Hello,

We sell garden furniture and want to add a wooden storage bench for terraces. Our customers need a place for seat cushions and blankets that stays aired, and two adults should be able to sit side by side on the closed lid. We expect to sell 6,000 a year, and we can pay up to €80 each ex works.

It may take up 1,450 × 550 mm of floor. Inside it must hold a stack of cushions 1,050 × 380 mm and 420 mm high. It stands outdoors all year, often on wet paving, so leave at least 80 mm clear beneath the box for air and a broom. Apart from any handhold, openings in the sides and top should be narrower than 8 mm, to keep out leaves and small fingers.

Please allow for two sitters of 80 kg each. Children will climb in, so any spot on the floor must take a foot at 300 N. The lid should need no more than 40 N at its front edge, up or down, and must stay wherever it is let go. Many customers will stand the bench 100 mm off the house wall, and the lid must open fully there.

It has to travel flat, with no panel larger than 1,450 × 700 mm. Two people should put it together at home with ordinary hand tools, and take it apart again when they move. Assembled and empty it should weigh no more than 30 kg, so that they can shift it.

Kind regards,
Purchasing, garden furniture

**Design reasoning**

## What the brief fixes

Two adults side by side need about 600 mm each, so the lid is 1,300 long. That also settles the inside length.

The load cases are:
- 800 N from each sitter, anywhere on the shut lid
- 300 N from a child's foot on one spot of the floor
- a push on the open lid, which can tip an empty box

The height is a stack: 102 mm under the bottom rails, the floor's top at 146, 467 clear up to the lid's lowest members, then 32 of lid. That makes 645. The flat-pack limit of 700 caps the long wall, which is 626.5 high on its glides.

## Choosing the layout

| Choice | Taken | Alternative, and why it loses |
|---|---|---|
| Walls | Frames with separate slats | Solid boards: 404 mm of width, at 0.2% per point of moisture, grows about 6.5 mm over 8 points and forces the frame apart. A 36 mm slat grows 0.6 |
| Corners | Bolts into cross dowels | Gluing can't travel flat. Wood screws lose grip when the box is taken apart and rebuilt |
| Holding the lid | Stays with a one-way brake | A strap doesn't hold a half-open lid. A gas strut would have to match a moment that falls from 16 N m when shut to 5 N m at 70°, so it balances at a few angles, not at all of them |
| Timber | Oiled acacia | Teak strains the €80; pine needs preservative and paint outdoors |

## Thin slats, tied together

The price decides the wall slats. At 8 mm thick instead of 12, the 60 wall and end slats save 4.4 dm³ of timber. Alone, a long slat is too limp: 100 N at the middle of its 561 mm bay bows it about 22 mm (taking E as 11 GPa). A 36 × 10 batten inside each bay ties its ten slats together, for 0.6 dm³ in all four bays.

Ten slats in a 404.5 mm opening leave gaps of 4.0 mm. Their mortises are 0.6 longer than the slat is wide, so each can swell alone.

## Carrying the sitters

Lid slats of 10 mm spanning 575 mm would sag: 800 × 575³ / (48 × 11,000 × 27,000) = 11 mm with all nine sharing. Slats of 14 mm, which a standing heel asks for, are still too weak over that length: one alone would reach 800 × 575 / 4 / 1,176 = 98 MPa. One 36 × 18 batten under each field halves the span, with 0.57 dm³ for the pair.

The battens are lapped under both lid rails, and their ends bear 10 mm on the long walls. If one batten takes a whole sitter, spread over 380 mm, each end carries 400 N:
- at mid-span, 400 × (227 − 95) / 1,944 = 27 MPa
- at the lap, where 14 mm of thickness remains, 400 × 37.5 / 1,176 = 13 MPa; at most 26 if the sitter perches at the front and that end takes all 800 N

Clear acacia breaks at roughly 80 MPa or more.

The centre member needs such a bearing too. With 800 N on it alone, its tenons would see 400 × 32 / 232 = 55 MPa if the shoulders gave no help, and 110 with the sitter at the front. So a third batten, 36 × 14, carries it on the long walls. Even without help from the member, this batten sees 400 × (227 − 95) / 1,176 = 45 MPa at mid-span. The middle hinge stands 80 mm aside to make room. This joint needs a load test.

So does the front top rail, where each finger notch takes 20 mm of the depth. Without help from the upright, a rail 50 mm deep would see 400 × 273.5 / 2,700 = 41 MPa there, and twice that if both sitters perch at the front. That would break it, so the rail is 70 mm deep: 800 × 273.5 / 7,500 = 29 MPa. With one sitter over the third batten, the leg nearer the other carries 1,013 N, and the notch sees (1,013 × 426 − 800 × 152.5) / 7,500 = 41 MPa. The middle of the rail, where the batten's seat and the upright's mortise leave a section modulus of 6,150 mm³, then sees 587 × 586 / 6,150 = 56 MPa.

The rear top rail carries as much when the sitters lean back, so it is 70 mm deep too. So are the end ones, which keeps the legs, stiles and rows of slats alike.

## A floor that takes a foot

A single floor slat, 36 × 10 over 384 mm, would reach 300 × 384 / 4 / 600 = 48 MPa and sag 11 mm. Two 18 × 18 bearers pinned beneath all 21 slats share the load; I estimate 2 mm of sag at the middle of the floor and more near its ends, still to be tested. The slats lie on cleats inside the bottom rails. Two of them are screwed down, which helps to keep the box square.

## A lid that stays put

The lid weighs about 6.7 kg, with its centre 242 mm from the hinge pins. Lifting takes 66 × 242 / 482 = 33 N at the front edge.

Each stay has a 110 mm arm and a 150 mm link. Its brake is free on the way up and holds 4.2 N m on the way down. The tightest point is near 30°: the linkage turns 2 × 4.2 N m into 18.3 N m about the hinges, against 13.4 N m of weight.

A pin on the arm's tail meets the link and stops the lid at 85°. Beyond about 87° the weight would pass over the hinge pins, and the lid would swing on by itself. Open, it reaches 23 mm behind the box. Two notches 20 mm deep in the front rail give the fingers room.

Shut, the lid rests on its hinges and the front ends of its battens, 0.5 mm above the rim, so it doesn't bind at the hinge line.

## Corners that come apart

Three M6 bolts pass through each leg into the edge of an end stile, 240 mm apart, and meet cross dowels 25 mm in. One 4 mm key fits all twelve.

## Making 6,000 a year

Frame members share a 50 × 18 section, apart from the 48 mm legs and the walls' 70 mm top rails, so one moulder setting serves most of them.

| Pieces | Material | Process and what it asks |
|---|---|---|
| Wall, end and floor slats, wall battens, bearers, the lid's centre batten | Acacia, oiled | Moulded on four sides, sawn; one section along the grain |
| Legs, stiles, lid rails | Acacia, oiled | Sawn, routed, drilled; mortises keep the cutter's radius, clear of bolts and screws |
| Wall and end rails, uprights, lid cross members | Acacia, oiled | Tenons 25 × 8 × 22 cut all round in one clamping; shoulders hide the mortise |
| Lid slats | Acacia, oiled | Ends rebated from both sides, so that the groove keeps its lower lip |
| Cleats, fixing slats, lid battens | Acacia, oiled | Drilled in a jig; batten laps routed |
| Hinges, stays, corner bolts, cross dowels | Zinc-plated steel | Bought |
| Wood screws, pins, glide nails | Stainless steel | Bought |
| Glides | Nylon | Bought; lift the end grain 5 mm off wet paving |

## Order of assembly

At the factory, slats go into the uprights, then rails and legs close each long wall. Battens, cleats and glides follow. The ends, floor and lid are glued up separately, and hinges and stays are screwed to the lid.

At home, both ends are bolted to the rear wall, then the front wall is added. The floor drops in and takes four screws. With the lid held open, nine screws fix the hinges and six the stays.

## Check against the brief

| Target | Verdict |
|---|---|
| Floor space 1,450 × 550 | Met: 1,300 × 485 over the hinge knuckles |
| Stack 1,050 × 380 × 420 | Met: 1,195 between stays, 434 between wall battens, 467 high under the lid battens |
| 80 mm beneath | Met: 102 |
| Openings under 8 mm | Met: 4.0 in walls, 4.6 with slats at the ends of their play; 5.6 in the lid |
| Stays aired | Met: gaps of 4.0 mm in the walls and 23.5 in the floor. Rain comes in through the lid's gaps, so the buyer must be asked whether the cushions need a liner |
| Two sitters of 80 kg | To be tested, above all on the centre member and at the front rail's notches and middle; the sums for sitters reach 56 MPa, against 80 or more at breaking |
| 300 N foot | To be tested |
| 40 N at the lid | Raising met: 33 N. Lowering to be tested; the hardest push is the first, at 85°, where the brakes hold 17.9 N m about the hinges and the weight hardly helps: (17.9 − 0.7) / 0.482 = 36 N |
| Stays where let go | To be tested: the brakes hold 18.3 / 13.4 = 1.4 times the weight at the tightest angle, and the stop at 85° catches the lid before its weight passes over the pins at about 87° |
| Opens 100 mm off a wall | Met: needs 23 |
| Panels 1,450 × 700 | Met: lid 1,300 long, long wall 626.5 high |
| Home assembly, dismantling | To be tested, as must fixing the tie to the paving with hand tools; key and screwdriver do the rest, but 19 wood screws go back into their old holes and lose some grip each time |
| 30 kg | Met: 25.4 kg |
| All year outdoors | To be tested, glue joints and oil above all, once the plated hardware is changed |
| €80 | Not costed; acacia, thin slats and shared sections serve it, better-protected hardware won't. Timber, hardware and labour must be priced before release |

Trade-offs, with what they leave open:
- The seat is 645 mm high, so many sitters' feet won't rest flat. The stack and the clearance beneath, with the floor and lid, need 576 of this; the other 69 should come off. The buyer has still to say whether so high a seat will do.
- The lid is for sitting, but people will stand there all the same. A standing heel with 800 N on one slat of 10 mm could reach 800 × 287 / 4 / 600 = 96 MPa, so the slats are 14 mm thick: 800 × 287 / 4 / 1,176 = 49 MPa. Their 5 mm tongues must be tested under a heel.
- With the lid open, about 38 N at its edge tips the empty box. Keep it shut in wind. A tie from the front legs to the paving, which comes undone when the bench is to be shifted, must hold the box down, sized for a child hanging on the lid.
- Only 2.3 mm of wood lies between each bolt's countersink and the leg's edge, and at the face the edge's 2 mm rounding leaves 0.3 mm of that. It may split as the bolt is tightened, so the leg must grow outward, where the lid overhangs it by 16 mm.
- The many mortises, tenons and rebates mean dozens of router clampings a box unless pieces are ganged. Whether 6,000 a year can be made this way isn't shown; the machine time per box has to be worked out.
- Plated hardware is likely to rust before the stainless screws do. Hinges, stays, bolts and dowels need stainless steel or a heavier coating, not yet chosen.

Open point, not yet in the model that follows:
- Tie to the paving: until it is there, the load case of a push on the open lid is missed. Its size, and a fixing that holds in slabs, tiles and decking, have still to be worked out. No release without it, as the box could tip on to a child

design.py (build123d, millimetres) builds the pieces and their assembly, and ends with product, the parts list, where each made piece names the folder of its shop programs.

FILE: design.py
"""Slatted acacia storage bench. The hinge side (the rear) faces -y.

Each wooden piece has its grain along X, its width along Y and its thickness along Z.
"""
from math import acos, asin, atan2, cos, degrees, radians, sin, sqrt

from build123d import *


LENGTH, DEPTH, HEIGHT = 1300, 480, 645
EASE = 2  # radius on the long edges of all wood
FRAME_W, FRAME_T = 50, 18  # rails, uprights, stiles and lid members
TOP_W = 70  # the walls' top rails, which carry the lid
SLAT_W = 36  # slats and battens
FIT = 0.2  # room for glue
TENON_L, TENON_W, TENON_T = 22, 25, 8  # round-edged, so that it fills its mortise
TENON_SET = 3  # at the lid's corners the tenon is set inward, for 15 of wood beyond the mortise
MORTISE_L, MORTISE_DEPTH = TENON_W + FIT, TENON_L + 1
HOUSED, HOUSING_DEPTH = 10, 10.5  # a slat's end and its mortise
HOUSING_L, HOUSING_R = SLAT_W + 0.6, 2.6  # room for the slat to swell
LEAD_IN = 1  # chamfer on the tenons' ends and round the slats' mortises
LID_GAP = 0.5  # the hinges hold the shut lid clear of the rim, so that it can't bind

# Long walls
BODY_L, LEG_W, FOOT_R = 1268, 48, 3
SLAT_T, BATTEN_T = 8, 10
GLIDE_D, GLIDE_H = 16, 5
GLIDE_SKIM, GLIDE_SEAT = 1, 2.5  # flat on the dome; seat of the nail's head
UNDER_RAIL = 102
SLATS, BATTEN_X = 10, 286
NOTCH_X, NOTCH_W, NOTCH_DEPTH = 160, 140, 20  # finger notches in the front top rail
UNDER_LID = HEIGHT - FRAME_T
RIM = UNDER_LID - LID_GAP
SPAN = BODY_L - 2 * LEG_W
BAY = (SPAN - FRAME_W) / 2
BAY_X = (BAY + FRAME_W) / 2
RAIL_Z = (UNDER_RAIL + FRAME_W / 2, RIM - TOP_W / 2)
OPENING = RIM - TOP_W - UNDER_RAIL - FRAME_W
MID_Z = UNDER_RAIL + FRAME_W + OPENING / 2
SLAT_PITCH = (OPENING + SLAT_W) / (SLATS + 1)
NOTCH_R = (NOTCH_W**2 / 4 + NOTCH_DEPTH**2) / (2 * NOTCH_DEPTH)
NOTCH_Y = TOP_W / 2 - NOTCH_DEPTH + NOTCH_R

# End walls and corner bolts (ISO 10642 M6 into cross dowels)
BOLT_Z = (75, 315, 555)
BOLT_D, BOLT_HEAD, BOLT_KEY = 6, 13.44, 4
BOLT_L, BOLT_HOLE, BOLT_HOLE_DEPTH = 50, 7, 34
DOWEL_D, DOWEL_L, DOWEL_INSET = 10, 12, 25
DOWEL_HOLE, DOWEL_HOLE_DEPTH = DOWEL_D + FIT, (FRAME_T + DOWEL_L) / 2
BOLT_Y, DOWEL_Y = (LEG_W - FRAME_T) / 2, FRAME_W / 2 - DOWEL_INSET  # outward from the middle of leg and stile
INSIDE_L, INSIDE_W = BODY_L - 2 * FRAME_T, DEPTH - 2 * FRAME_T
END_SPAN = INSIDE_W - 2 * FRAME_W

# Floor: the slats lie on the cleats, and two bearers under them share a foot's load among their neighbours
FLOOR_SLATS = 21
FLOOR_SLAT_T, CLEAT_H, CLEAT_W, BEARER, BEARER_Y = 10, 18, 30, 18, 65
FLOOR_PLAY = 3  # each side, where it passes the wall battens and the end walls
FLOOR_L, FLOOR_W = INSIDE_L - 2 * FLOOR_PLAY, DEPTH - FRAME_T - SLAT_T - 2 * (BATTEN_T + FLOOR_PLAY)
FLOOR_Z, CLEAT_Y = RAIL_Z[0] + CLEAT_H / 2, (INSIDE_W - CLEAT_W) / 2
FLOOR_PITCH = (FLOOR_L - SLAT_W) / (FLOOR_SLATS - 1)
CLEAT_SCREW_X = (-540, -180, 180, 540)
FIXING_SLATS, FLOOR_SCREW_Y = (3, 17), 203  # the two slats that are screwed down, counted from 0
FLOOR_SCREW_X = [i * FLOOR_PITCH - (FLOOR_L - SLAT_W) / 2 for i in FIXING_SLATS]

# Lid
LID_SLATS, SHOULDER_GAP = 9, 1.5
LID_SLAT_T, TONGUE_T, TONGUE_L, GROOVE_DEPTH = 14, 5, 10, 9
GROOVE_Z = (FRAME_T - LID_SLAT_T) / 2
LID_SPAN = DEPTH - 2 * FRAME_W
FIELD = (LENGTH - 3 * FRAME_W) / 2
FIELD_X = (FIELD + FRAME_W) / 2
MEMBER_X = (LENGTH - FRAME_W) / 2
LID_MORTISE_X = (TENON_SET - MEMBER_X, 0, MEMBER_X - TENON_SET)
LID_PITCH = (LID_SPAN + SLAT_W) / (LID_SLATS + 1)
LID_SLAT_L = FIELD - 2 * SHOULDER_GAP + 2 * TONGUE_L

# A batten under each field is lapped under both lid rails, and a plain one runs under the centre member.
# Their ends bear in seats in the top rails of the long walls
BEARING, LAP_SCREW_IN = 10, 15
SEAT_L, SEAT_W, POCKET_R = SLAT_W + 6, BEARING + 3, 5
LAP_DEPTH, LAP_SHOULDER = FRAME_T - LID_SLAT_T, (LID_SPAN - 1) / 2
LID_BATTEN_L, LID_BATTEN_X = INSIDE_W + 2 * BEARING, (-FIELD_X, FIELD_X)
LAP_SCREW_X = (-LID_SPAN / 2 - LAP_SCREW_IN, LID_SPAN / 2 + LAP_SCREW_IN)
FRONT_SEAT_DEPTH = LID_SLAT_T - LID_GAP  # the shut lid rests here
REAR_SEAT_DEPTH = FRONT_SEAT_DEPTH + FIT  # free beside the hinges, until a sitter presses it home

# Wood screws and pins
SCREW_D, SCREW_HEAD, SCREW_HOLE, PILOT, PILOT_DEPTH = 3.5, 7, 3.9, 2.5, 15
SHORT_SCREW, BATTEN_SCREW, FLOOR_SCREW, CLEAT_SCREW = 16, 25, 25, 45
WALL_PIN, FLOOR_PIN, LID_PIN, PIN_D, GLIDE_NAIL = 15, 25, 25, 1.2, 20

# Butt hinges, let into the rear top rail
HINGE_X = (-484, 80, 484)  # the middle one stands clear of the centre batten
HINGE_L, KNUCKLE, KNUCKLES = 63, 6, 5
PIN_HEAD_D, PIN_HEAD_H = 5, 1
HINGE_LEAF, HINGE_T, HINGE_PIN = 20, 1.5, 3
HINGE_HOLE_X, HINGE_SINK = (-24, 0, 24), 6.4
RECESS_L, RECESS_DEPTH = HINGE_L + 2 * PIN_HEAD_H + 1, KNUCKLE - LID_GAP
HINGE_Y, HINGE_Z = -INSIDE_W / 2 - HINGE_LEAF, UNDER_LID - KNUCKLE / 2
HINGE_HOLE_Y = HINGE_LEAF - FRAME_T / 2  # from the pin
LID_HINGE_Y = (FRAME_T - FRAME_W) / 2  # the same holes, from the lid rail's middle

STAY_ARM, STAY_LINK, STAY_W = 110, 150, 18
STAY_SHEET, STAY_ARM_T, STAY_PLAY = 2, 4, 0.2
STAY_PIN, STAY_PIN_HEAD, STAY_TAIL = 8, 12, 20  # a pin on the arm's tail meets the link and stops the lid
HUB_Y, HUB_D, HUB_H, HUB_CAP = -120, 34, 10, 28
HUB_DROP = 25  # from the rim to the hub's middle
HUB_SCREW_R, HUB_SCREW_ANGLES = 26, (0, 150, -150)
BRACKET_Y, BRACKET_DROP, BRACKET_L, BRACKET_FOOT = -36, 15, 60, 28
BRACKET_SCREW_X, BRACKET_REACH = (-22, 0, 22), 2  # the screws stand over the end wall
POCKET_L, POCKET_H, POCKET_DEPTH = BRACKET_L + 12, 6, 12  # room for the bracket in the end rail
ARM_Z = HUB_H + STAY_PLAY  # the stack, inward from the end wall
LINK_Z = ARM_Z + STAY_ARM_T + STAY_PLAY
EAR_Z = LINK_Z + STAY_SHEET + STAY_PLAY
BRACKET_SCREW_Y = MEMBER_X - INSIDE_L / 2 - BRACKET_REACH  # from the lid end member's middle
KNEE_STOP = asin((STAY_W + STAY_PIN) / 2 / STAY_TAIL)  # radians short of straight


def spread(count, pitch, middle=0):
    return [middle + (i - (count - 1) / 2) * pitch for i in range(count)]


def heading(start, end):
    return degrees(atan2(end.Y - start.Y, end.X - start.X))


def corner(a, b, opposite):
    """The angle between the sides a and b of a triangle."""
    return degrees(acos((a**2 + b**2 - opposite**2) / (2 * a * b)))


SLAT_Z = spread(SLATS, SLAT_PITCH, MID_Z)
HINGE_SCREW_X = [x + dx for x in HINGE_X for dx in HINGE_HOLE_X]
END_MEMBER_PILOT_X = [side * BRACKET_Y + x for side in (-1, 1) for x in BRACKET_SCREW_X]  # one piece serves both ends
HUB_SCREWS = [Vector(HUB_SCREW_R, 0).rotate(Axis.Z, angle) for angle in HUB_SCREW_ANGLES]
HUB_SCREW_SEATS = [Location((p.X, p.Y, STAY_SHEET)) for p in HUB_SCREWS]
BRACKET_SCREW_SEATS = [Location((x, BRACKET_DROP - STAY_SHEET, -BRACKET_REACH), (90, 0, 0)) for x in BRACKET_SCREW_X]

# The stay's pivots as (y, z) with the lid shut
LID_AXIS, WALL_PIVOT, LID_PIVOT = Vector(HINGE_Y, HINGE_Z), Vector(HUB_Y, RIM - HUB_DROP), Vector(BRACKET_Y, UNDER_LID - BRACKET_DROP)
CHORD, TO_WALL, TO_LID = LID_PIVOT - WALL_PIVOT, WALL_PIVOT - LID_AXIS, LID_PIVOT - LID_AXIS
KNEE = WALL_PIVOT + STAY_ARM * CHORD.normalized().rotate(Axis.Z, -corner(STAY_ARM, CHORD.length, STAY_LINK))
STAY_OPEN = sqrt(STAY_ARM**2 + STAY_LINK**2 + 2 * STAY_ARM * STAY_LINK * cos(KNEE_STOP))
LID_OPEN = corner(TO_WALL.length, TO_LID.length, STAY_OPEN) - TO_WALL.get_angle(TO_LID)

ON, UNDER = (Align.CENTER, Align.CENTER, Align.MIN), (Align.CENTER, Align.CENTER, Align.MAX)


# ---- Wood: shared features

def stick(length, width, thickness):
    with BuildPart() as part:
        with BuildSketch(Plane.YZ):
            RectangleRounded(width, thickness, EASE)
        extrude(amount=length / 2, both=True)
    return part.part


def tenons(span, inward=0):
    """Both tenons of a member, set by inward toward +Y."""
    with BuildPart() as pair:
        with BuildSketch(Plane.YZ.offset(span / 2)), Locations((inward, 0)):
            SlotOverall(TENON_W, TENON_T)
        extrude(amount=TENON_L)
        chamfer(pair.faces().sort_by(Axis.X)[-1].edges(), LEAD_IN)
        mirror(about=Plane.YZ)
    return pair.part


def tenoned(span, inward=0, width=FRAME_W):
    with BuildPart() as part:
        add(stick(span, width, FRAME_T))
        add(tenons(span, inward))
    return part.part


def edge(side, width=FRAME_W):
    """The narrow face at +Y (side 1) or -Y (side -1)."""
    return Plane((0, side * width / 2, 0), x_dir=(1, 0, 0), z_dir=(0, side, 0))


def mortises(plane, places):
    with BuildPart() as cut:
        with BuildSketch(plane), Locations([(x, 0) for x in places]):
            SlotOverall(MORTISE_L, TENON_T + FIT)
        extrude(amount=-MORTISE_DEPTH)
    return cut.part


def housings(plane, places):
    with BuildPart() as cut:
        with BuildSketch(plane), Locations([(x, 0) for x in places]):
            RectangleRounded(HOUSING_L, SLAT_T + FIT, HOUSING_R)
        extrude(amount=-HOUSING_DEPTH)
        with BuildSketch(plane), Locations([(x, 0) for x in places]):
            RectangleRounded(HOUSING_L + 2 * LEAD_IN, SLAT_T + FIT + 2 * LEAD_IN, HOUSING_R + LEAD_IN)
        extrude(amount=-LEAD_IN, taper=45)
    return cut.part


def seats(depth):
    """For the lid battens, in a top rail's upper edge; open toward the inside of the box."""
    with BuildPart() as cut:
        with BuildSketch(edge(1, TOP_W)), Locations([(x, FRAME_T / 2) for x in (*LID_BATTEN_X, 0)]):
            RectangleRounded(SEAT_L, 2 * SEAT_W, POCKET_R)
        extrude(amount=-depth)
    return cut.part


def post(width, hand):
    """A leg or stile, with X the height above the ground; hand 1 is the right one, seen from outside."""
    with BuildPart() as part:
        with BuildSketch():
            with Locations((GLIDE_H, 0)):
                Rectangle(RIM - GLIDE_H, width, align=(Align.MIN, Align.CENTER))
            fillet(vertices().group_by(Axis.X)[0], FOOT_R)
        extrude(amount=FRAME_T / 2, both=True)
        add(stick(2 * RIM, width, FRAME_T), mode=Mode.INTERSECT)
        add(mortises(edge(hand, width), RAIL_Z), mode=Mode.SUBTRACT)
        add(housings(edge(hand, width), SLAT_Z), mode=Mode.SUBTRACT)
    return part.part


# ---- Long walls: +Z is the outside

def make_leg(hand):
    with BuildPart() as leg:
        add(post(LEG_W, hand))
        with Locations([(z, -hand * BOLT_Y, FRAME_T / 2) for z in BOLT_Z]):
            CounterSinkHole(BOLT_HOLE / 2, BOLT_HEAD / 2, counter_sink_angle=90)
    return leg.part


def make_right_leg():
    return make_leg(1)


def make_left_leg():
    return make_leg(-1)


def make_rear_top_rail():
    with BuildPart() as rail:
        add(tenoned(SPAN, width=TOP_W))
        add(mortises(edge(-1, TOP_W), [0]), mode=Mode.SUBTRACT)
        add(seats(REAR_SEAT_DEPTH), mode=Mode.SUBTRACT)
        with Locations(edge(1, TOP_W)), Locations([(x, 0) for x in HINGE_X]):
            Box(RECESS_L, FRAME_T, RECESS_DEPTH, align=UNDER, mode=Mode.SUBTRACT)
        with Locations(edge(1, TOP_W)), Locations([(x, 0) for x in HINGE_SCREW_X]):
            Hole(PILOT / 2, RECESS_DEPTH + PILOT_DEPTH)
    return rail.part


def make_front_top_rail():
    with BuildPart() as rail:
        with BuildSketch():
            Rectangle(SPAN, TOP_W)
            with Locations((-NOTCH_X, NOTCH_Y), (NOTCH_X, NOTCH_Y)):
                Circle(NOTCH_R, mode=Mode.SUBTRACT)
        extrude(amount=FRAME_T / 2, both=True)
        fillet(rail.edges().filter_by(Plane.XY).filter_by(Axis.Y, reverse=True), EASE)
        add(tenons(SPAN))
        add(mortises(edge(-1, TOP_W), [0]), mode=Mode.SUBTRACT)
        add(seats(FRONT_SEAT_DEPTH), mode=Mode.SUBTRACT)
    return rail.part


def make_bottom_rail():
    with BuildPart() as rail:
        add(tenoned(SPAN))
        add(mortises(edge(1), [0]), mode=Mode.SUBTRACT)
        with Locations([(x, 0, -FRAME_T / 2) for x in CLEAT_SCREW_X]):
            Hole(PILOT / 2, PILOT_DEPTH)
    return rail.part


def make_upright():
    with BuildPart() as upright:
        add(tenoned(OPENING))
        for side in (1, -1):
            add(housings(edge(side), spread(SLATS, SLAT_PITCH)), mode=Mode.SUBTRACT)
    return upright.part


def make_wall_slat():
    return stick(BAY + 2 * HOUSED, SLAT_W, SLAT_T)


def make_wall_batten():
    return stick(OPENING - 2, SLAT_W, BATTEN_T)


def make_cleat():
    with BuildPart() as cleat:
        add(stick(FLOOR_L, CLEAT_H, CLEAT_W))
        with Locations([Location((x, 0, -CLEAT_W / 2), (180, 0, 0)) for x in CLEAT_SCREW_X]):
            CounterSinkHole(SCREW_HOLE / 2, SCREW_HEAD / 2, counter_sink_angle=90)
        with Locations([(x, CLEAT_H / 2, FLOOR_SCREW_Y - CLEAT_Y) for x in FLOOR_SCREW_X]), Locations(Rot(-90, 0, 0)):
            Hole(PILOT / 2, PILOT_DEPTH)
    return cleat.part


# ---- End walls: +Z is the outside

def make_stile(hand):
    with BuildPart() as stile:
        add(post(FRAME_W, hand))
        with Locations(edge(-hand)), Locations([(z, 0) for z in BOLT_Z]):
            Hole(BOLT_HOLE / 2, BOLT_HOLE_DEPTH)
        with Locations([(z, -hand * DOWEL_Y, -FRAME_T / 2) for z in BOLT_Z]):
            Hole(DOWEL_HOLE / 2, DOWEL_HOLE_DEPTH)
    return stile.part


def make_right_stile():
    return make_stile(1)


def make_left_stile():
    return make_stile(-1)


def make_end_bottom_rail():
    return tenoned(END_SPAN)


def make_end_top_rail(hand):
    with BuildPart() as rail:
        add(tenoned(END_SPAN, width=TOP_W))
        with BuildSketch(Plane.XY.offset(-FRAME_T / 2)), Locations((hand * BRACKET_Y, TOP_W / 2)):
            RectangleRounded(POCKET_L, 2 * POCKET_H, POCKET_R)
        extrude(amount=POCKET_DEPTH, mode=Mode.SUBTRACT)
        with Locations([(hand * (HUB_Y + p.X), TOP_W / 2 - HUB_DROP + p.Y, -FRAME_T / 2) for p in HUB_SCREWS]):
            Hole(PILOT / 2, SHORT_SCREW - STAY_SHEET)
    return rail.part


def make_right_end_top_rail():
    return make_end_top_rail(1)


def make_left_end_top_rail():
    return make_end_top_rail(-1)


def make_end_slat():
    return stick(END_SPAN + 2 * HOUSED, SLAT_W, SLAT_T)


# ---- Floor: +Z is the top

def make_floor_slat():
    return stick(FLOOR_W, SLAT_W, FLOOR_SLAT_T)


def make_fixing_slat():
    with BuildPart() as slat:
        add(make_floor_slat())
        with Locations([(x, 0, FLOOR_SLAT_T / 2) for x in (-FLOOR_SCREW_Y, FLOOR_SCREW_Y)]):
            CounterSinkHole(SCREW_HOLE / 2, SCREW_HEAD / 2, counter_sink_angle=90)
    return slat.part


def make_floor_bearer():
    return stick(FLOOR_L, BEARER, BEARER)


# ---- Lid: +Z is the top

def make_lid_front_rail():
    with BuildPart() as rail:
        Box(LENGTH, FRAME_W, FRAME_T)
        fillet(rail.edges(), EASE)
        add(mortises(edge(1), LID_MORTISE_X), mode=Mode.SUBTRACT)
        with Locations([(x, FRAME_W / 2 - LAP_SCREW_IN, -FRAME_T / 2) for x in LID_BATTEN_X]):
            Hole(PILOT / 2, PILOT_DEPTH)
    return rail.part


def make_lid_rear_rail():
    with BuildPart() as rail:
        add(make_lid_front_rail())
        with Locations([(x, LID_HINGE_Y, -FRAME_T / 2) for x in HINGE_SCREW_X]):
            Hole(PILOT / 2, SHORT_SCREW - HINGE_T)
    return rail.part


def grooved_member(sides, inward=0):
    with BuildPart() as member:
        add(tenoned(LID_SPAN, inward))
        with Locations([(0, side * FRAME_W / 2, GROOVE_Z) for side in sides]):
            Box(LID_SPAN, 2 * GROOVE_DEPTH, TONGUE_T + FIT, mode=Mode.SUBTRACT)
    return member.part


def make_lid_centre_member():
    return grooved_member((1, -1))


def make_lid_end_member():
    with BuildPart() as member:
        add(grooved_member((1,), TENON_SET))
        with Locations([(x, BRACKET_SCREW_Y, -FRAME_T / 2) for x in END_MEMBER_PILOT_X]):
            Hole(PILOT / 2, SHORT_SCREW - STAY_SHEET)
    return member.part


def make_lid_slat():
    with BuildPart() as slat:
        add(stick(LID_SLAT_L, SLAT_W, LID_SLAT_T))
        with Locations([(x, 0, z) for x in spread(2, LID_SLAT_L) for z in spread(2, TONGUE_T + LID_SLAT_T)]):
            Box(2 * TONGUE_L, SLAT_W, LID_SLAT_T, mode=Mode.SUBTRACT)
    return slat.part


def make_lid_centre_batten():
    return stick(LID_BATTEN_L, SLAT_W, LID_SLAT_T)


def make_lid_batten():
    with BuildPart() as batten:
        add(stick(LID_BATTEN_L, SLAT_W, FRAME_T))
        with Locations([(x, 0, FRAME_T / 2) for x in spread(2, LID_BATTEN_L)]):
            Box(LID_BATTEN_L - 2 * LAP_SHOULDER, SLAT_W, LAP_DEPTH, align=UNDER, mode=Mode.SUBTRACT)
        with Locations([Location((x, 0, -FRAME_T / 2), (180, 0, 0)) for x in LAP_SCREW_X]):
            CounterSinkHole(SCREW_HOLE / 2, SCREW_HEAD / 2, counter_sink_angle=90)
    return batten.part

# ---- Bought parts

def hinge_leaf(side, knuckles):
    """A leaf of the shut hinge, below (side -1) or above (side 1) the pin, which lies along X."""
    pitch, back = HINGE_L / KNUCKLES, side * (KNUCKLE - HINGE_T) / 2
    with BuildPart() as leaf:
        with Locations((0, HINGE_LEAF, back)):
            Box(HINGE_L, HINGE_LEAF - KNUCKLE / 2 - 0.2, HINGE_T, align=(Align.CENTER, Align.MAX, Align.CENTER))
        for x in spread(knuckles, 2 * pitch):
            with Locations((x, KNUCKLE / 2, back)):
                Box(pitch - 0.2, KNUCKLE, HINGE_T)
            with Locations((x, 0, 0)):
                Cylinder(KNUCKLE / 2, pitch - 0.2, rotation=(0, 90, 0))
        with Locations(leaf_seats(side, 0)):
            CounterSinkHole(SCREW_HOLE / 2, HINGE_SINK / 2, counter_sink_angle=90)
    return leaf.part


def leaf_seats(side, proud):
    return [Location((x, HINGE_HOLE_Y, side * (KNUCKLE / 2 - HINGE_T - proud)), (90 + 90 * side, 0, 0)) for x in HINGE_HOLE_X]


def make_hinge_fixed_leaf():
    with BuildPart() as leaf:
        add(hinge_leaf(-1, 3))
        Cylinder(HINGE_PIN / 2, HINGE_L, rotation=(0, 90, 0))
        with Locations([Location((side * HINGE_L / 2, 0, 0), (0, side * 90, 0)) for side in (1, -1)]):
            add(dome(PIN_HEAD_D, PIN_HEAD_H))
    return leaf.part


def make_hinge_moving_leaf():
    with BuildPart() as leaf:
        add(hinge_leaf(1, 2))
        Cylinder(HINGE_PIN / 2 + 0.03, HINGE_L, rotation=(0, 90, 0), mode=Mode.SUBTRACT)
    return leaf.part


def turned(profile):
    """A solid of revolution from (r, z) points."""
    with BuildPart() as part:
        with BuildSketch(Plane.XZ):
            Polygon(profile, align=None)
        revolve(axis=Axis.Z)
    return part.part


def dome(diameter, height):
    radius = (diameter**2 / 4 + height**2) / (2 * height)
    with BuildPart() as cap:
        with Locations((0, 0, height - radius)):
            Sphere(radius)
        split(bisect_by=Plane.XY)
    return cap.part


def hexagon(across, top, depth):
    with BuildPart() as prism:
        with BuildSketch(Plane.XY.offset(top)):
            RegularPolygon(across / 2, 6, major_radius=False)
        extrude(amount=-depth)
    return prism.part


def make_corner_bolt():
    r, head = BOLT_D / 2, BOLT_HEAD / 2
    with BuildPart() as bolt:
        add(turned([(0, 0), (head, 0), (r, r - head), (r, -BOLT_L), (0, -BOLT_L)]))
        add(hexagon(BOLT_KEY, 0, 2.5), mode=Mode.SUBTRACT)
    return bolt.part

def make_cross_dowel():
    with BuildPart() as dowel:
        Cylinder(DOWEL_D / 2, DOWEL_L)
        Cylinder(BOLT_D / 2, DOWEL_D, rotation=(90, 0, 0), mode=Mode.SUBTRACT)
        with Locations((0, 0, -DOWEL_L / 2)):
            Box(1.5, DOWEL_D, 3, mode=Mode.SUBTRACT)
    return dowel.part


def make_wood_screw(length):
    r, head = SCREW_D / 2, SCREW_HEAD / 2
    with BuildPart() as screw:
        add(turned([(0, 0), (head, 0), (r, r - head), (r, 1.2 * SCREW_D - length), (0.15, -length), (0, -length)]))
        with PolarLocations(0, 2, angular_range=180):
            Box(SCREW_D, 0.8, 1.5, align=UNDER, mode=Mode.SUBTRACT)
    return screw.part


def make_pin(length):
    return turned([(0, 0), (0.9, 0), (0.9, -0.6), (PIN_D / 2, -1.3), (PIN_D / 2, 2 - length), (0, -length)])


def make_glide():
    with BuildPart() as glide:
        add(dome(GLIDE_D, GLIDE_H + GLIDE_SKIM))
        split(bisect_by=Plane.XY.offset(GLIDE_H), keep=Keep.BOTTOM)
        with Locations((0, 0, GLIDE_H)):
            CounterBoreHole(0.8, 2, GLIDE_H - GLIDE_SEAT)
    return glide.part


def make_glide_nail():
    return turned([(0, 0.7), (1.9, 0.7), (1.9, 0), (0.8, 0), (0.8, 3 - GLIDE_NAIL), (0, 0.7 - GLIDE_NAIL)])


# ---- The bought stay: its pivots run along Z, from the end wall's face inward

def make_stay_hub():
    with BuildPart() as hub:
        with BuildSketch():
            Circle(HUB_D / 2 + 3)
            with Locations([Rot(0, 0, angle) * Pos(HUB_SCREW_R / 2, 0) for angle in HUB_SCREW_ANGLES]):
                SlotCenterToCenter(HUB_SCREW_R, 2 * SCREW_HEAD)
        extrude(amount=STAY_SHEET)
        with Locations(HUB_SCREW_SEATS):
            CounterSinkHole(SCREW_HOLE / 2, SCREW_HEAD / 2, counter_sink_angle=90)
        Cylinder(HUB_D / 2, HUB_H, align=ON)
        Cylinder(STAY_PIN / 2, LINK_Z, align=ON)
        with Locations((0, 0, LINK_Z)):
            Cylinder(HUB_CAP / 2, STAY_ARM_T, align=ON)
        fillet(hub.edges().group_by(Axis.Z)[-1], 2)
        add(hexagon(BOLT_KEY, LINK_Z + STAY_ARM_T, 3), mode=Mode.SUBTRACT)  # sets the brake
    return hub.part


def make_stay_arm():
    with BuildPart() as arm:
        with BuildSketch(Plane.XY.offset(ARM_Z)):
            Circle(HUB_D / 2)
            with Locations(((STAY_ARM + STAY_TAIL) / 2, 0)):
                SlotCenterToCenter(STAY_ARM + STAY_TAIL, STAY_W)
            Circle((STAY_PIN + STAY_PLAY) / 2, mode=Mode.SUBTRACT)
        extrude(amount=STAY_ARM_T)
        with Locations((STAY_ARM, 0, ARM_Z), (STAY_ARM + STAY_TAIL, 0, ARM_Z)):
            Cylinder(STAY_PIN / 2, EAR_Z - ARM_Z, align=ON)
        with Locations((STAY_ARM, 0, EAR_Z)):
            add(dome(STAY_PIN_HEAD, STAY_SHEET))
    return arm.part


def make_stay_link():
    with BuildPart() as link:
        with BuildSketch(Plane.XY.offset(LINK_Z)):
            with Locations((STAY_LINK / 2, 0)):
                SlotCenterToCenter(STAY_LINK, STAY_W)
            with Locations((0, 0), (STAY_LINK, 0)):
                Circle((STAY_PIN + STAY_PLAY) / 2, mode=Mode.SUBTRACT)
        extrude(amount=STAY_SHEET)
    return link.part


def make_stay_bracket():
    with BuildPart() as bracket:
        with BuildSketch(Plane.XZ.offset(-BRACKET_DROP)), Locations((0, EAR_Z + STAY_SHEET - BRACKET_FOOT / 2)):
            RectangleRounded(BRACKET_L, BRACKET_FOOT, POCKET_R)
        extrude(amount=STAY_SHEET)
        with Locations(BRACKET_SCREW_SEATS):
            CounterSinkHole(SCREW_HOLE / 2, SCREW_HEAD / 2, counter_sink_angle=90)
        with BuildSketch(Plane.XY.offset(EAR_Z)):
            Circle(STAY_W / 2)
            Rectangle(STAY_W, BRACKET_DROP, align=(Align.CENTER, Align.MIN))
        extrude(amount=STAY_SHEET)
        with Locations(Location((0, 0, LINK_Z - STAY_PLAY), (180, 0, 0))):
            Cylinder(STAY_PIN / 2, STAY_SHEET + 2 * STAY_PLAY, align=UNDER)
            add(dome(STAY_PIN_HEAD, STAY_SHEET))
    return bracket.part


# ---- Assembly

def on_stay(side, pivot, angle=0):
    """A place on the right (side 1) or left (side -1) end wall, with +Z pointing into the box."""
    along = (0, cos(radians(angle)), sin(radians(angle)))
    return Plane((side * INSIDE_L / 2, pivot.X, pivot.Y), x_dir=along, z_dir=(-side, 0, 0)).location


if __name__ == "__main__":
    SIDES = (1, -1)
    TURN, FLIP, STAND = Rot(0, 0, 90), Rot(180, 0, 0), Rot(90, 0, 0)
    rear, front = walls = [Rot(0, 0, a) * Pos(0, (FRAME_T - DEPTH) / 2) * STAND for a in (0, 180)]
    right, left = ends = [Rot(0, 0, a) * Pos(0, (FRAME_T - BODY_L) / 2) * STAND for a in (90, 270)]
    leg_x, stile_x = (BODY_L - LEG_W) / 2, (INSIDE_W - FRAME_W) / 2
    batten_z = -(SLAT_T + BATTEN_T) / 2
    glides = [w * Pos(s * leg_x, GLIDE_H) * STAND for w in walls for s in SIDES]
    cleats = [w * Pos(0, RAIL_Z[0], -(FRAME_T + CLEAT_W) / 2) for w in walls]
    floor_slats = [Pos(x, 0, FLOOR_Z + FLOOR_SLAT_T / 2) * TURN for x in spread(FLOOR_SLATS, FLOOR_PITCH)]
    fixing_slats = [floor_slats[i] for i in FIXING_SLATS]
    lid = Pos(0, 0, HEIGHT - FRAME_T / 2)
    lid_battens = [Pos(s * FIELD_X, 0, HEIGHT - LID_SLAT_T - FRAME_T / 2) * TURN for s in SIDES]
    batten_faces = [Pos(x, 0, UNDER_LID - LID_SLAT_T) * TURN * FLIP for x in (FIELD_X, -FIELD_X, 0)]  # all three, from below
    hinges = [Pos(x, HINGE_Y, HINGE_Z) for x in HINGE_X]
    hubs = [on_stay(s, WALL_PIVOT) for s in SIDES]
    brackets = [on_stay(s, LID_PIVOT, 90 + 90 * s) for s in SIDES]

    def copies(piece, places):
        return [place * piece for place in places]

    assembly = Compound(children=[
        *copies(make_right_leg(), [w * Pos(leg_x, 0) * TURN for w in walls]),  # Right leg
        *copies(make_left_leg(), [w * Pos(-leg_x, 0) * TURN for w in walls]),  # Left leg
        rear * Pos(0, RAIL_Z[1]) * make_rear_top_rail(),  # Rear top rail-1
        front * Pos(0, RAIL_Z[1]) * make_front_top_rail(),  # Front top rail-1
        *copies(make_bottom_rail(), [w * Pos(0, RAIL_Z[0]) for w in walls]),  # Bottom rail
        *copies(make_upright(), [w * Pos(0, MID_Z) * TURN for w in walls]),  # Upright
        *copies(make_wall_slat(), [w * Pos(s * BAY_X, z) for w in walls for s in SIDES for z in SLAT_Z]),  # Wall slat
        *copies(make_wall_batten(), [w * Pos(s * BATTEN_X, MID_Z, batten_z) * TURN for w in walls for s in SIDES]),  # Wall batten
        *copies(make_pin(WALL_PIN), [w * Pos(s * BATTEN_X, z, batten_z - BATTEN_T / 2) * FLIP for w in walls for s in SIDES for z in SLAT_Z]),  # Wall pin
        *copies(make_cleat(), cleats),  # Cleat
        *copies(make_wood_screw(CLEAT_SCREW), [c * Pos(x, 0, -CLEAT_W / 2) * FLIP for c in cleats for x in CLEAT_SCREW_X]),  # Cleat screw
        *copies(make_glide(), glides),  # Glide
        *copies(make_glide_nail(), [g * Pos(0, 0, GLIDE_SEAT) for g in glides]),  # Glide nail
        *copies(make_right_stile(), [e * Pos(stile_x, 0) * TURN for e in ends]),  # Right stile
        *copies(make_left_stile(), [e * Pos(-stile_x, 0) * TURN for e in ends]),  # Left stile
        right * Pos(0, RAIL_Z[1]) * make_right_end_top_rail(),  # Right end top rail-1
        left * Pos(0, RAIL_Z[1]) * make_left_end_top_rail(),  # Left end top rail-1
        *copies(make_end_bottom_rail(), [e * Pos(0, RAIL_Z[0]) for e in ends]),  # End bottom rail
        *copies(make_end_slat(), [e * Pos(0, z) for e in ends for z in SLAT_Z]),  # End slat
        *copies(make_cross_dowel(), [e * Pos(s * (INSIDE_W / 2 - DOWEL_INSET), z) * TURN for e in ends for s in SIDES for z in BOLT_Z]),  # Cross dowel
        *copies(make_corner_bolt(), [w * Pos(s * (leg_x + BOLT_Y), z, FRAME_T / 2) for w in walls for s in SIDES for z in BOLT_Z]),  # Corner bolt
        *copies(make_floor_bearer(), [Pos(0, s * BEARER_Y, FLOOR_Z - BEARER / 2) for s in SIDES]),  # Floor bearer
        *copies(make_floor_slat(), [f for i, f in enumerate(floor_slats) if i not in FIXING_SLATS]),  # Floor slat
        *copies(make_fixing_slat(), fixing_slats),  # Fixing slat
        *copies(make_pin(FLOOR_PIN), [f * Pos(s * BEARER_Y, 0, FLOOR_SLAT_T / 2) for f in floor_slats for s in SIDES]),  # Floor pin
        *copies(make_wood_screw(FLOOR_SCREW), [f * Pos(s * FLOOR_SCREW_Y, 0, FLOOR_SLAT_T / 2) for f in fixing_slats for s in SIDES]),  # Floor screw
        lid * Pos(0, (FRAME_W - DEPTH) / 2) * make_lid_rear_rail(),  # Lid rear rail-1
        lid * Rot(0, 0, 180) * Pos(0, (FRAME_W - DEPTH) / 2) * make_lid_front_rail(),  # Lid front rail-1
        lid * TURN * make_lid_centre_member(),  # Lid centre member-1
        *copies(make_lid_end_member(), [lid * Pos(s * MEMBER_X, 0) * Rot(0, 0, 90 * s) for s in SIDES]),  # Lid end member
        *copies(make_lid_slat(), [Pos(s * FIELD_X, y, HEIGHT - LID_SLAT_T / 2) for s in SIDES for y in spread(LID_SLATS, LID_PITCH)]),  # Lid slat
        *copies(make_lid_batten(), lid_battens),  # Lid batten
        Pos(0, 0, UNDER_LID - LID_SLAT_T / 2) * TURN * make_lid_centre_batten(),  # Lid centre batten-1
        *copies(make_wood_screw(BATTEN_SCREW), [b * Pos(x, 0, -FRAME_T / 2) * FLIP for b in lid_battens for x in LAP_SCREW_X]),  # Batten screw
        *copies(make_pin(LID_PIN), [f * Pos(x, 0) for f in batten_faces for x in spread(LID_SLATS, LID_PITCH)]),  # Lid pin
        *copies(make_hinge_fixed_leaf(), hinges),  # Hinge fixed leaf
        *copies(make_hinge_moving_leaf(), hinges),  # Hinge moving leaf
        *copies(make_wood_screw(SHORT_SCREW), [h * seat for s in SIDES for h in hinges for seat in leaf_seats(s, (SCREW_HEAD - HINGE_SINK) / 2)]),  # Hinge screw
        *copies(make_stay_hub(), hubs),  # Stay hub
        *copies(make_stay_arm(), [on_stay(s, WALL_PIVOT, heading(WALL_PIVOT, KNEE)) for s in SIDES]),  # Stay arm
        *copies(make_stay_link(), [on_stay(s, KNEE, heading(KNEE, LID_PIVOT)) for s in SIDES]),  # Stay link
        *copies(make_stay_bracket(), brackets),  # Stay bracket
        *copies(make_wood_screw(SHORT_SCREW), [h * seat for h in hubs for seat in HUB_SCREW_SEATS]),  # Hub screw
        *copies(make_wood_screw(SHORT_SCREW), [b * seat for b in brackets for seat in BRACKET_SCREW_SEATS]),  # Bracket screw
    ])

    def of(piece, count, group=0):
        """The names of the group-th run of count copies."""
        return [f"{piece}-{group * count + i + 1}" for i in range(count)]

    def put(names, way=None, travel=60):
        return {"put": names, "from": list(way), "travel": travel} if way else {"put": names}

    def glue(these, those):
        return [[a, b, "glue"] for a in these for b in those]

    UP, DOWN = (0, 0, 1), (0, 0, -1)
    joins, groups = [], []
    for k, (s, wall) in enumerate(zip(SIDES, ("Rear", "Front"))):
        n, inward = k + 1, (0, s, 0)
        legs, rails, upright = [f"Right leg-{n}", f"Left leg-{n}"], [f"{wall} top rail-1", f"Bottom rail-{n}"], [f"Upright-{n}"]
        bays = [of("Wall slat", SLATS, 2 * k + b) for b in (0, 1)]
        joins += glue(rails, legs + upright) + glue(rails[1:], [f"Cleat-{n}"])
        for bay, leg, batten in zip(bays, legs, of("Wall batten", 2, k)):
            joins += glue(bay, [leg, batten, *upright])
        groups.append({"group": f"wall {n}", "steps": [
            put(upright), put(bays[0], (s, 0, 0)), put(bays[1], (-s, 0, 0)), put(rails[:1], UP), put(rails[1:], DOWN),
            put(legs[:1], (s, 0, 0)), put(legs[1:], (-s, 0, 0)), put(of("Wall batten", 2, k), inward), put(of("Wall pin", 2 * SLATS, k), inward),
            put([f"Cleat-{n}"], inward), put(of("Cleat screw", 4, k), inward), put(of("Glide", 2, k), DOWN), put(of("Glide nail", 2, k), DOWN)]})
    for k, (s, hand) in enumerate(zip(SIDES, ("Right", "Left"))):
        n, inward = k + 1, (-s, 0, 0)
        stiles = [f"Right stile-{n}", f"Left stile-{n}"]
        filling = [f"{hand} end top rail-1", f"End bottom rail-{n}", *of("End slat", SLATS, k)]
        joins += glue(filling, stiles)
        groups.append({"group": f"end {n}", "steps": [
            put(stiles[:1]), put(filling, (0, -s, 0)), put(stiles[1:], (0, -s, 0)), put(of("Cross dowel", 6, k), inward)]})
    lid_rails, members = ["Lid rear rail-1", "Lid front rail-1"], ["Lid centre member-1", *of("Lid end member", 2)]
    fields = [of("Lid slat", LID_SLATS, k) for k in (0, 1)]
    joins += glue(members, lid_rails) + glue(fields[0], members[:2]) + glue(fields[1], members[::2])
    joins += glue(fields[0] + lid_rails, ["Lid batten-1"]) + glue(fields[1] + lid_rails, ["Lid batten-2"])
    joins += glue(members[:1] + lid_rails, ["Lid centre batten-1"])
    floor = of("Floor slat", FLOOR_SLATS - 2) + of("Fixing slat", 2)
    joins += glue(floor, of("Floor bearer", 2))

    lid_body = [*lid_rails, *members, *fields[0], *fields[1], *of("Lid batten", 2), "Lid centre batten-1", *of("Batten screw", 4), *of("Lid pin", 3 * LID_SLATS),
                *of("Hinge moving leaf", 3), *of("Hinge screw", 9), *of("Stay bracket", 2), *of("Bracket screw", 6)]
    stays = [[f"Stay {part}-{n}" for part in ("hub", "arm", "link", "bracket")] for n in (1, 2)]
    leaves_open = {name: [0, -2 * HINGE_LEAF, 0] for name in of("Hinge fixed leaf", 3)}
    lid_open = {name: [0, 0, DEPTH] for name in lid_body}

    def under_lid(names, x):
        return {"put": names, "path": [[x, 0, 0], [0, 0, 100]], "aside": lid_open}

    HINGE = {"bought": "butt hinge 63 x 40 x 1.5, steel, 3 screws a leaf", "material": "zinc steel", "finish": "yellow zinc steel"}
    STAY = {"bought": "free-stop lid stay, arms 110 and 150, one-way friction brake 4.2 N m in the hub, free when opening; left and right pair",
            "material": "zinc steel", "finish": "zinc steel"}  # one unit of four pieces
    STAINLESS = {"material": "stainless steel 304", "finish": "stainless steel"}
    WOODEN = ["Right leg", "Left leg", "Rear top rail", "Front top rail", "Bottom rail", "Upright", "Wall slat", "Wall batten", "Cleat",
              "Right stile", "Left stile", "Right end top rail", "Left end top rail", "End bottom rail", "End slat",
              "Floor bearer", "Floor slat", "Fixing slat",
              "Lid rear rail", "Lid front rail", "Lid centre member", "Lid end member", "Lid slat", "Lid batten", "Lid centre batten"]

    def made(names, material, finish):
        return {name: {"folder": name.lower().replace(" ", "_"), "material": material, "finish": finish} for name in names}

    def pivot(side, point, inward):
        return {"at": [side * (INSIDE_L / 2 - inward), point.X, point.Y], "axis": [1, 0, 0]}

    product = {
        "name": "Slatted acacia storage bench",
        "yearly": 6000,
        "pieces": {
            **made(WOODEN, "acacia", "acacia"),  # glued bare and oiled as whole panels; each piece lists the oil
            "Hinge fixed leaf": {**HINGE, "grams": 24},
            "Hinge moving leaf": {**HINGE, "grams": 18},
            "Hinge screw": {"bought": "WOOD 3.5x16", **STAINLESS},
            "Batten screw": {"bought": "WOOD 3.5x25", **STAINLESS},
            "Floor screw": {"bought": "WOOD 3.5x25", **STAINLESS},
            "Cleat screw": {"bought": "WOOD 3.5x45", **STAINLESS},
            "Hub screw": {"bought": "WOOD 3.5x16", **STAINLESS},
            "Bracket screw": {"bought": "WOOD 3.5x16", **STAINLESS},
            "Wall pin": {"bought": "nail 1.2 x 15, lost head 1.8, stainless", **STAINLESS, "grams": 0.13},
            "Floor pin": {"bought": "nail 1.2 x 25, lost head 1.8, stainless", **STAINLESS, "grams": 0.22},
            "Lid pin": {"bought": "nail 1.2 x 25, lost head 1.8, stainless", **STAINLESS, "grams": 0.22},
            "Glide": {"bought": "nylon furniture glide 16 x 5", "material": "PA6", "finish": "#5a2c1c plastic", "grams": 0.6},
            "Glide nail": {"bought": "nail 1.6 x 20, flat head 3.8, stainless", **STAINLESS, "grams": 0.35},
            "Corner bolt": {"bought": "ISO10642 M6x50", "finish": "yellow zinc steel"},
            "Cross dowel": {"bought": "cross dowel M6, 10 x 12, zinc plated", "material": "mild steel S235", "finish": "zinc steel", "grams": 5.6,
                            "threads": [{"male": False, "d": BOLT_D, "pitch": 1, "from": [0, -DOWEL_D / 2, 0], "to": [0, DOWEL_D / 2, 0]}]},
            "Stay hub": {**STAY, "grams": 90},
            "Stay arm": {**STAY, "grams": 95},
            "Stay link": {**STAY, "grams": 45},
            "Stay bracket": {**STAY, "grams": 32},
        },
        "bodies": {
            "box": ["Right leg-1"],
            "lid": lid_body,
            "right arm": ["Stay arm-1"],
            "left arm": ["Stay arm-2"],
            "right link": ["Stay link-1"],
            "left link": ["Stay link-2"],
        },
        "joins": joins,
        "joints": [
            {"name": "lid", "type": "hinge", "on": "box", "moves": "lid", "at": [0, HINGE_Y, HINGE_Z], "axis": [1, 0, 0], "range": [0, LID_OPEN]},
            {"name": "right stay", "type": "hinge", "on": "box", "moves": "right arm", **pivot(1, WALL_PIVOT, ARM_Z), "holds_by": stays[0][:2]},
            {"name": "left stay", "type": "hinge", "on": "box", "moves": "left arm", **pivot(-1, WALL_PIVOT, ARM_Z), "holds_by": stays[1][:2]},
            {"name": "right knee", "type": "hinge", "on": "right arm", "moves": "right link", **pivot(1, KNEE, LINK_Z)},
            {"name": "left knee", "type": "hinge", "on": "left arm", "moves": "left link", **pivot(-1, KNEE, LINK_Z)},
        ],
        "loops": [
            {"between": ["right link", "lid"], **pivot(1, LID_PIVOT, LINK_Z)},
            {"between": ["left link", "lid"], **pivot(-1, LID_PIVOT, LINK_Z)},
        ],
        "stops": [
            *[{"joint": "lid", "at": 0, "between": [batten, "Front top rail-1"]} for batten in (*of("Lid batten", 2), "Lid centre batten-1")],
            *[{"joint": "lid", "at": LID_OPEN, "between": stay[1:3]} for stay in stays],
        ],
        "order": [
            *groups,
            {"group": "floor", "steps": [put(of("Floor bearer", 2)), put(floor, UP), put(of("Floor pin", 2 * FLOOR_SLATS), UP)]},
            {"group": "lid", "steps": [
                put(members[:1]), put(fields[0], (1, 0, 0)), put(fields[1], (-1, 0, 0)), put(members[1:2], (1, 0, 0)), put(members[2:], (-1, 0, 0)),
                put(lid_rails[:1], (0, -1, 0)), put(lid_rails[1:], (0, 1, 0)), put(of("Lid batten", 2) + ["Lid centre batten-1"], DOWN),
                put(of("Batten screw", 4), DOWN), put(of("Lid pin", 3 * LID_SLATS), DOWN),
                put(of("Hinge fixed leaf", 3) + of("Hinge moving leaf", 3), DOWN), {**put(of("Hinge screw", 9), DOWN), "aside": leaves_open},
                put(stays[0], DOWN), put(stays[1], DOWN), put(of("Bracket screw", 6), DOWN)]},
            put(["@wall 1"]), put(["@end 1"], (0, 1, 0)), put(["@end 2"], (0, 1, 0)), put(of("Corner bolt", 6), (0, -1, 0)),
            put(["@wall 2"], (0, 1, 0)), put(of("Corner bolt", 6, 1), (0, 1, 0)),
            put(["@floor"], UP, 550), put(of("Floor screw", 4), UP, 550),
            put(["@lid"], UP, 250), {**put(of("Hinge screw", 9, 1), UP), "aside": lid_open},
            under_lid(of("Hub screw", 3), -40), under_lid(of("Hub screw", 3, 1), 40),
        ],

        "show": [{"move": {"lid": LID_OPEN}, "seconds": 2.5}, {"move": {"lid": LID_OPEN}, "seconds": 1}, {"move": {"lid": 0}, "seconds": 2.5}],
        "carries": [{"on": fields[0] + fields[1], "newtons": 1600}, {"on": floor, "newtons": 300}],
        "spec": {"size": [LENGTH, DEPTH, HEIGHT], "grams": 25400,
                 "loads": [{"on": "Floor slat-10", "newtons": 300, "way": DOWN, "at": [0, 0, FLOOR_Z + FLOOR_SLAT_T]}]},  # a child's foot
    }
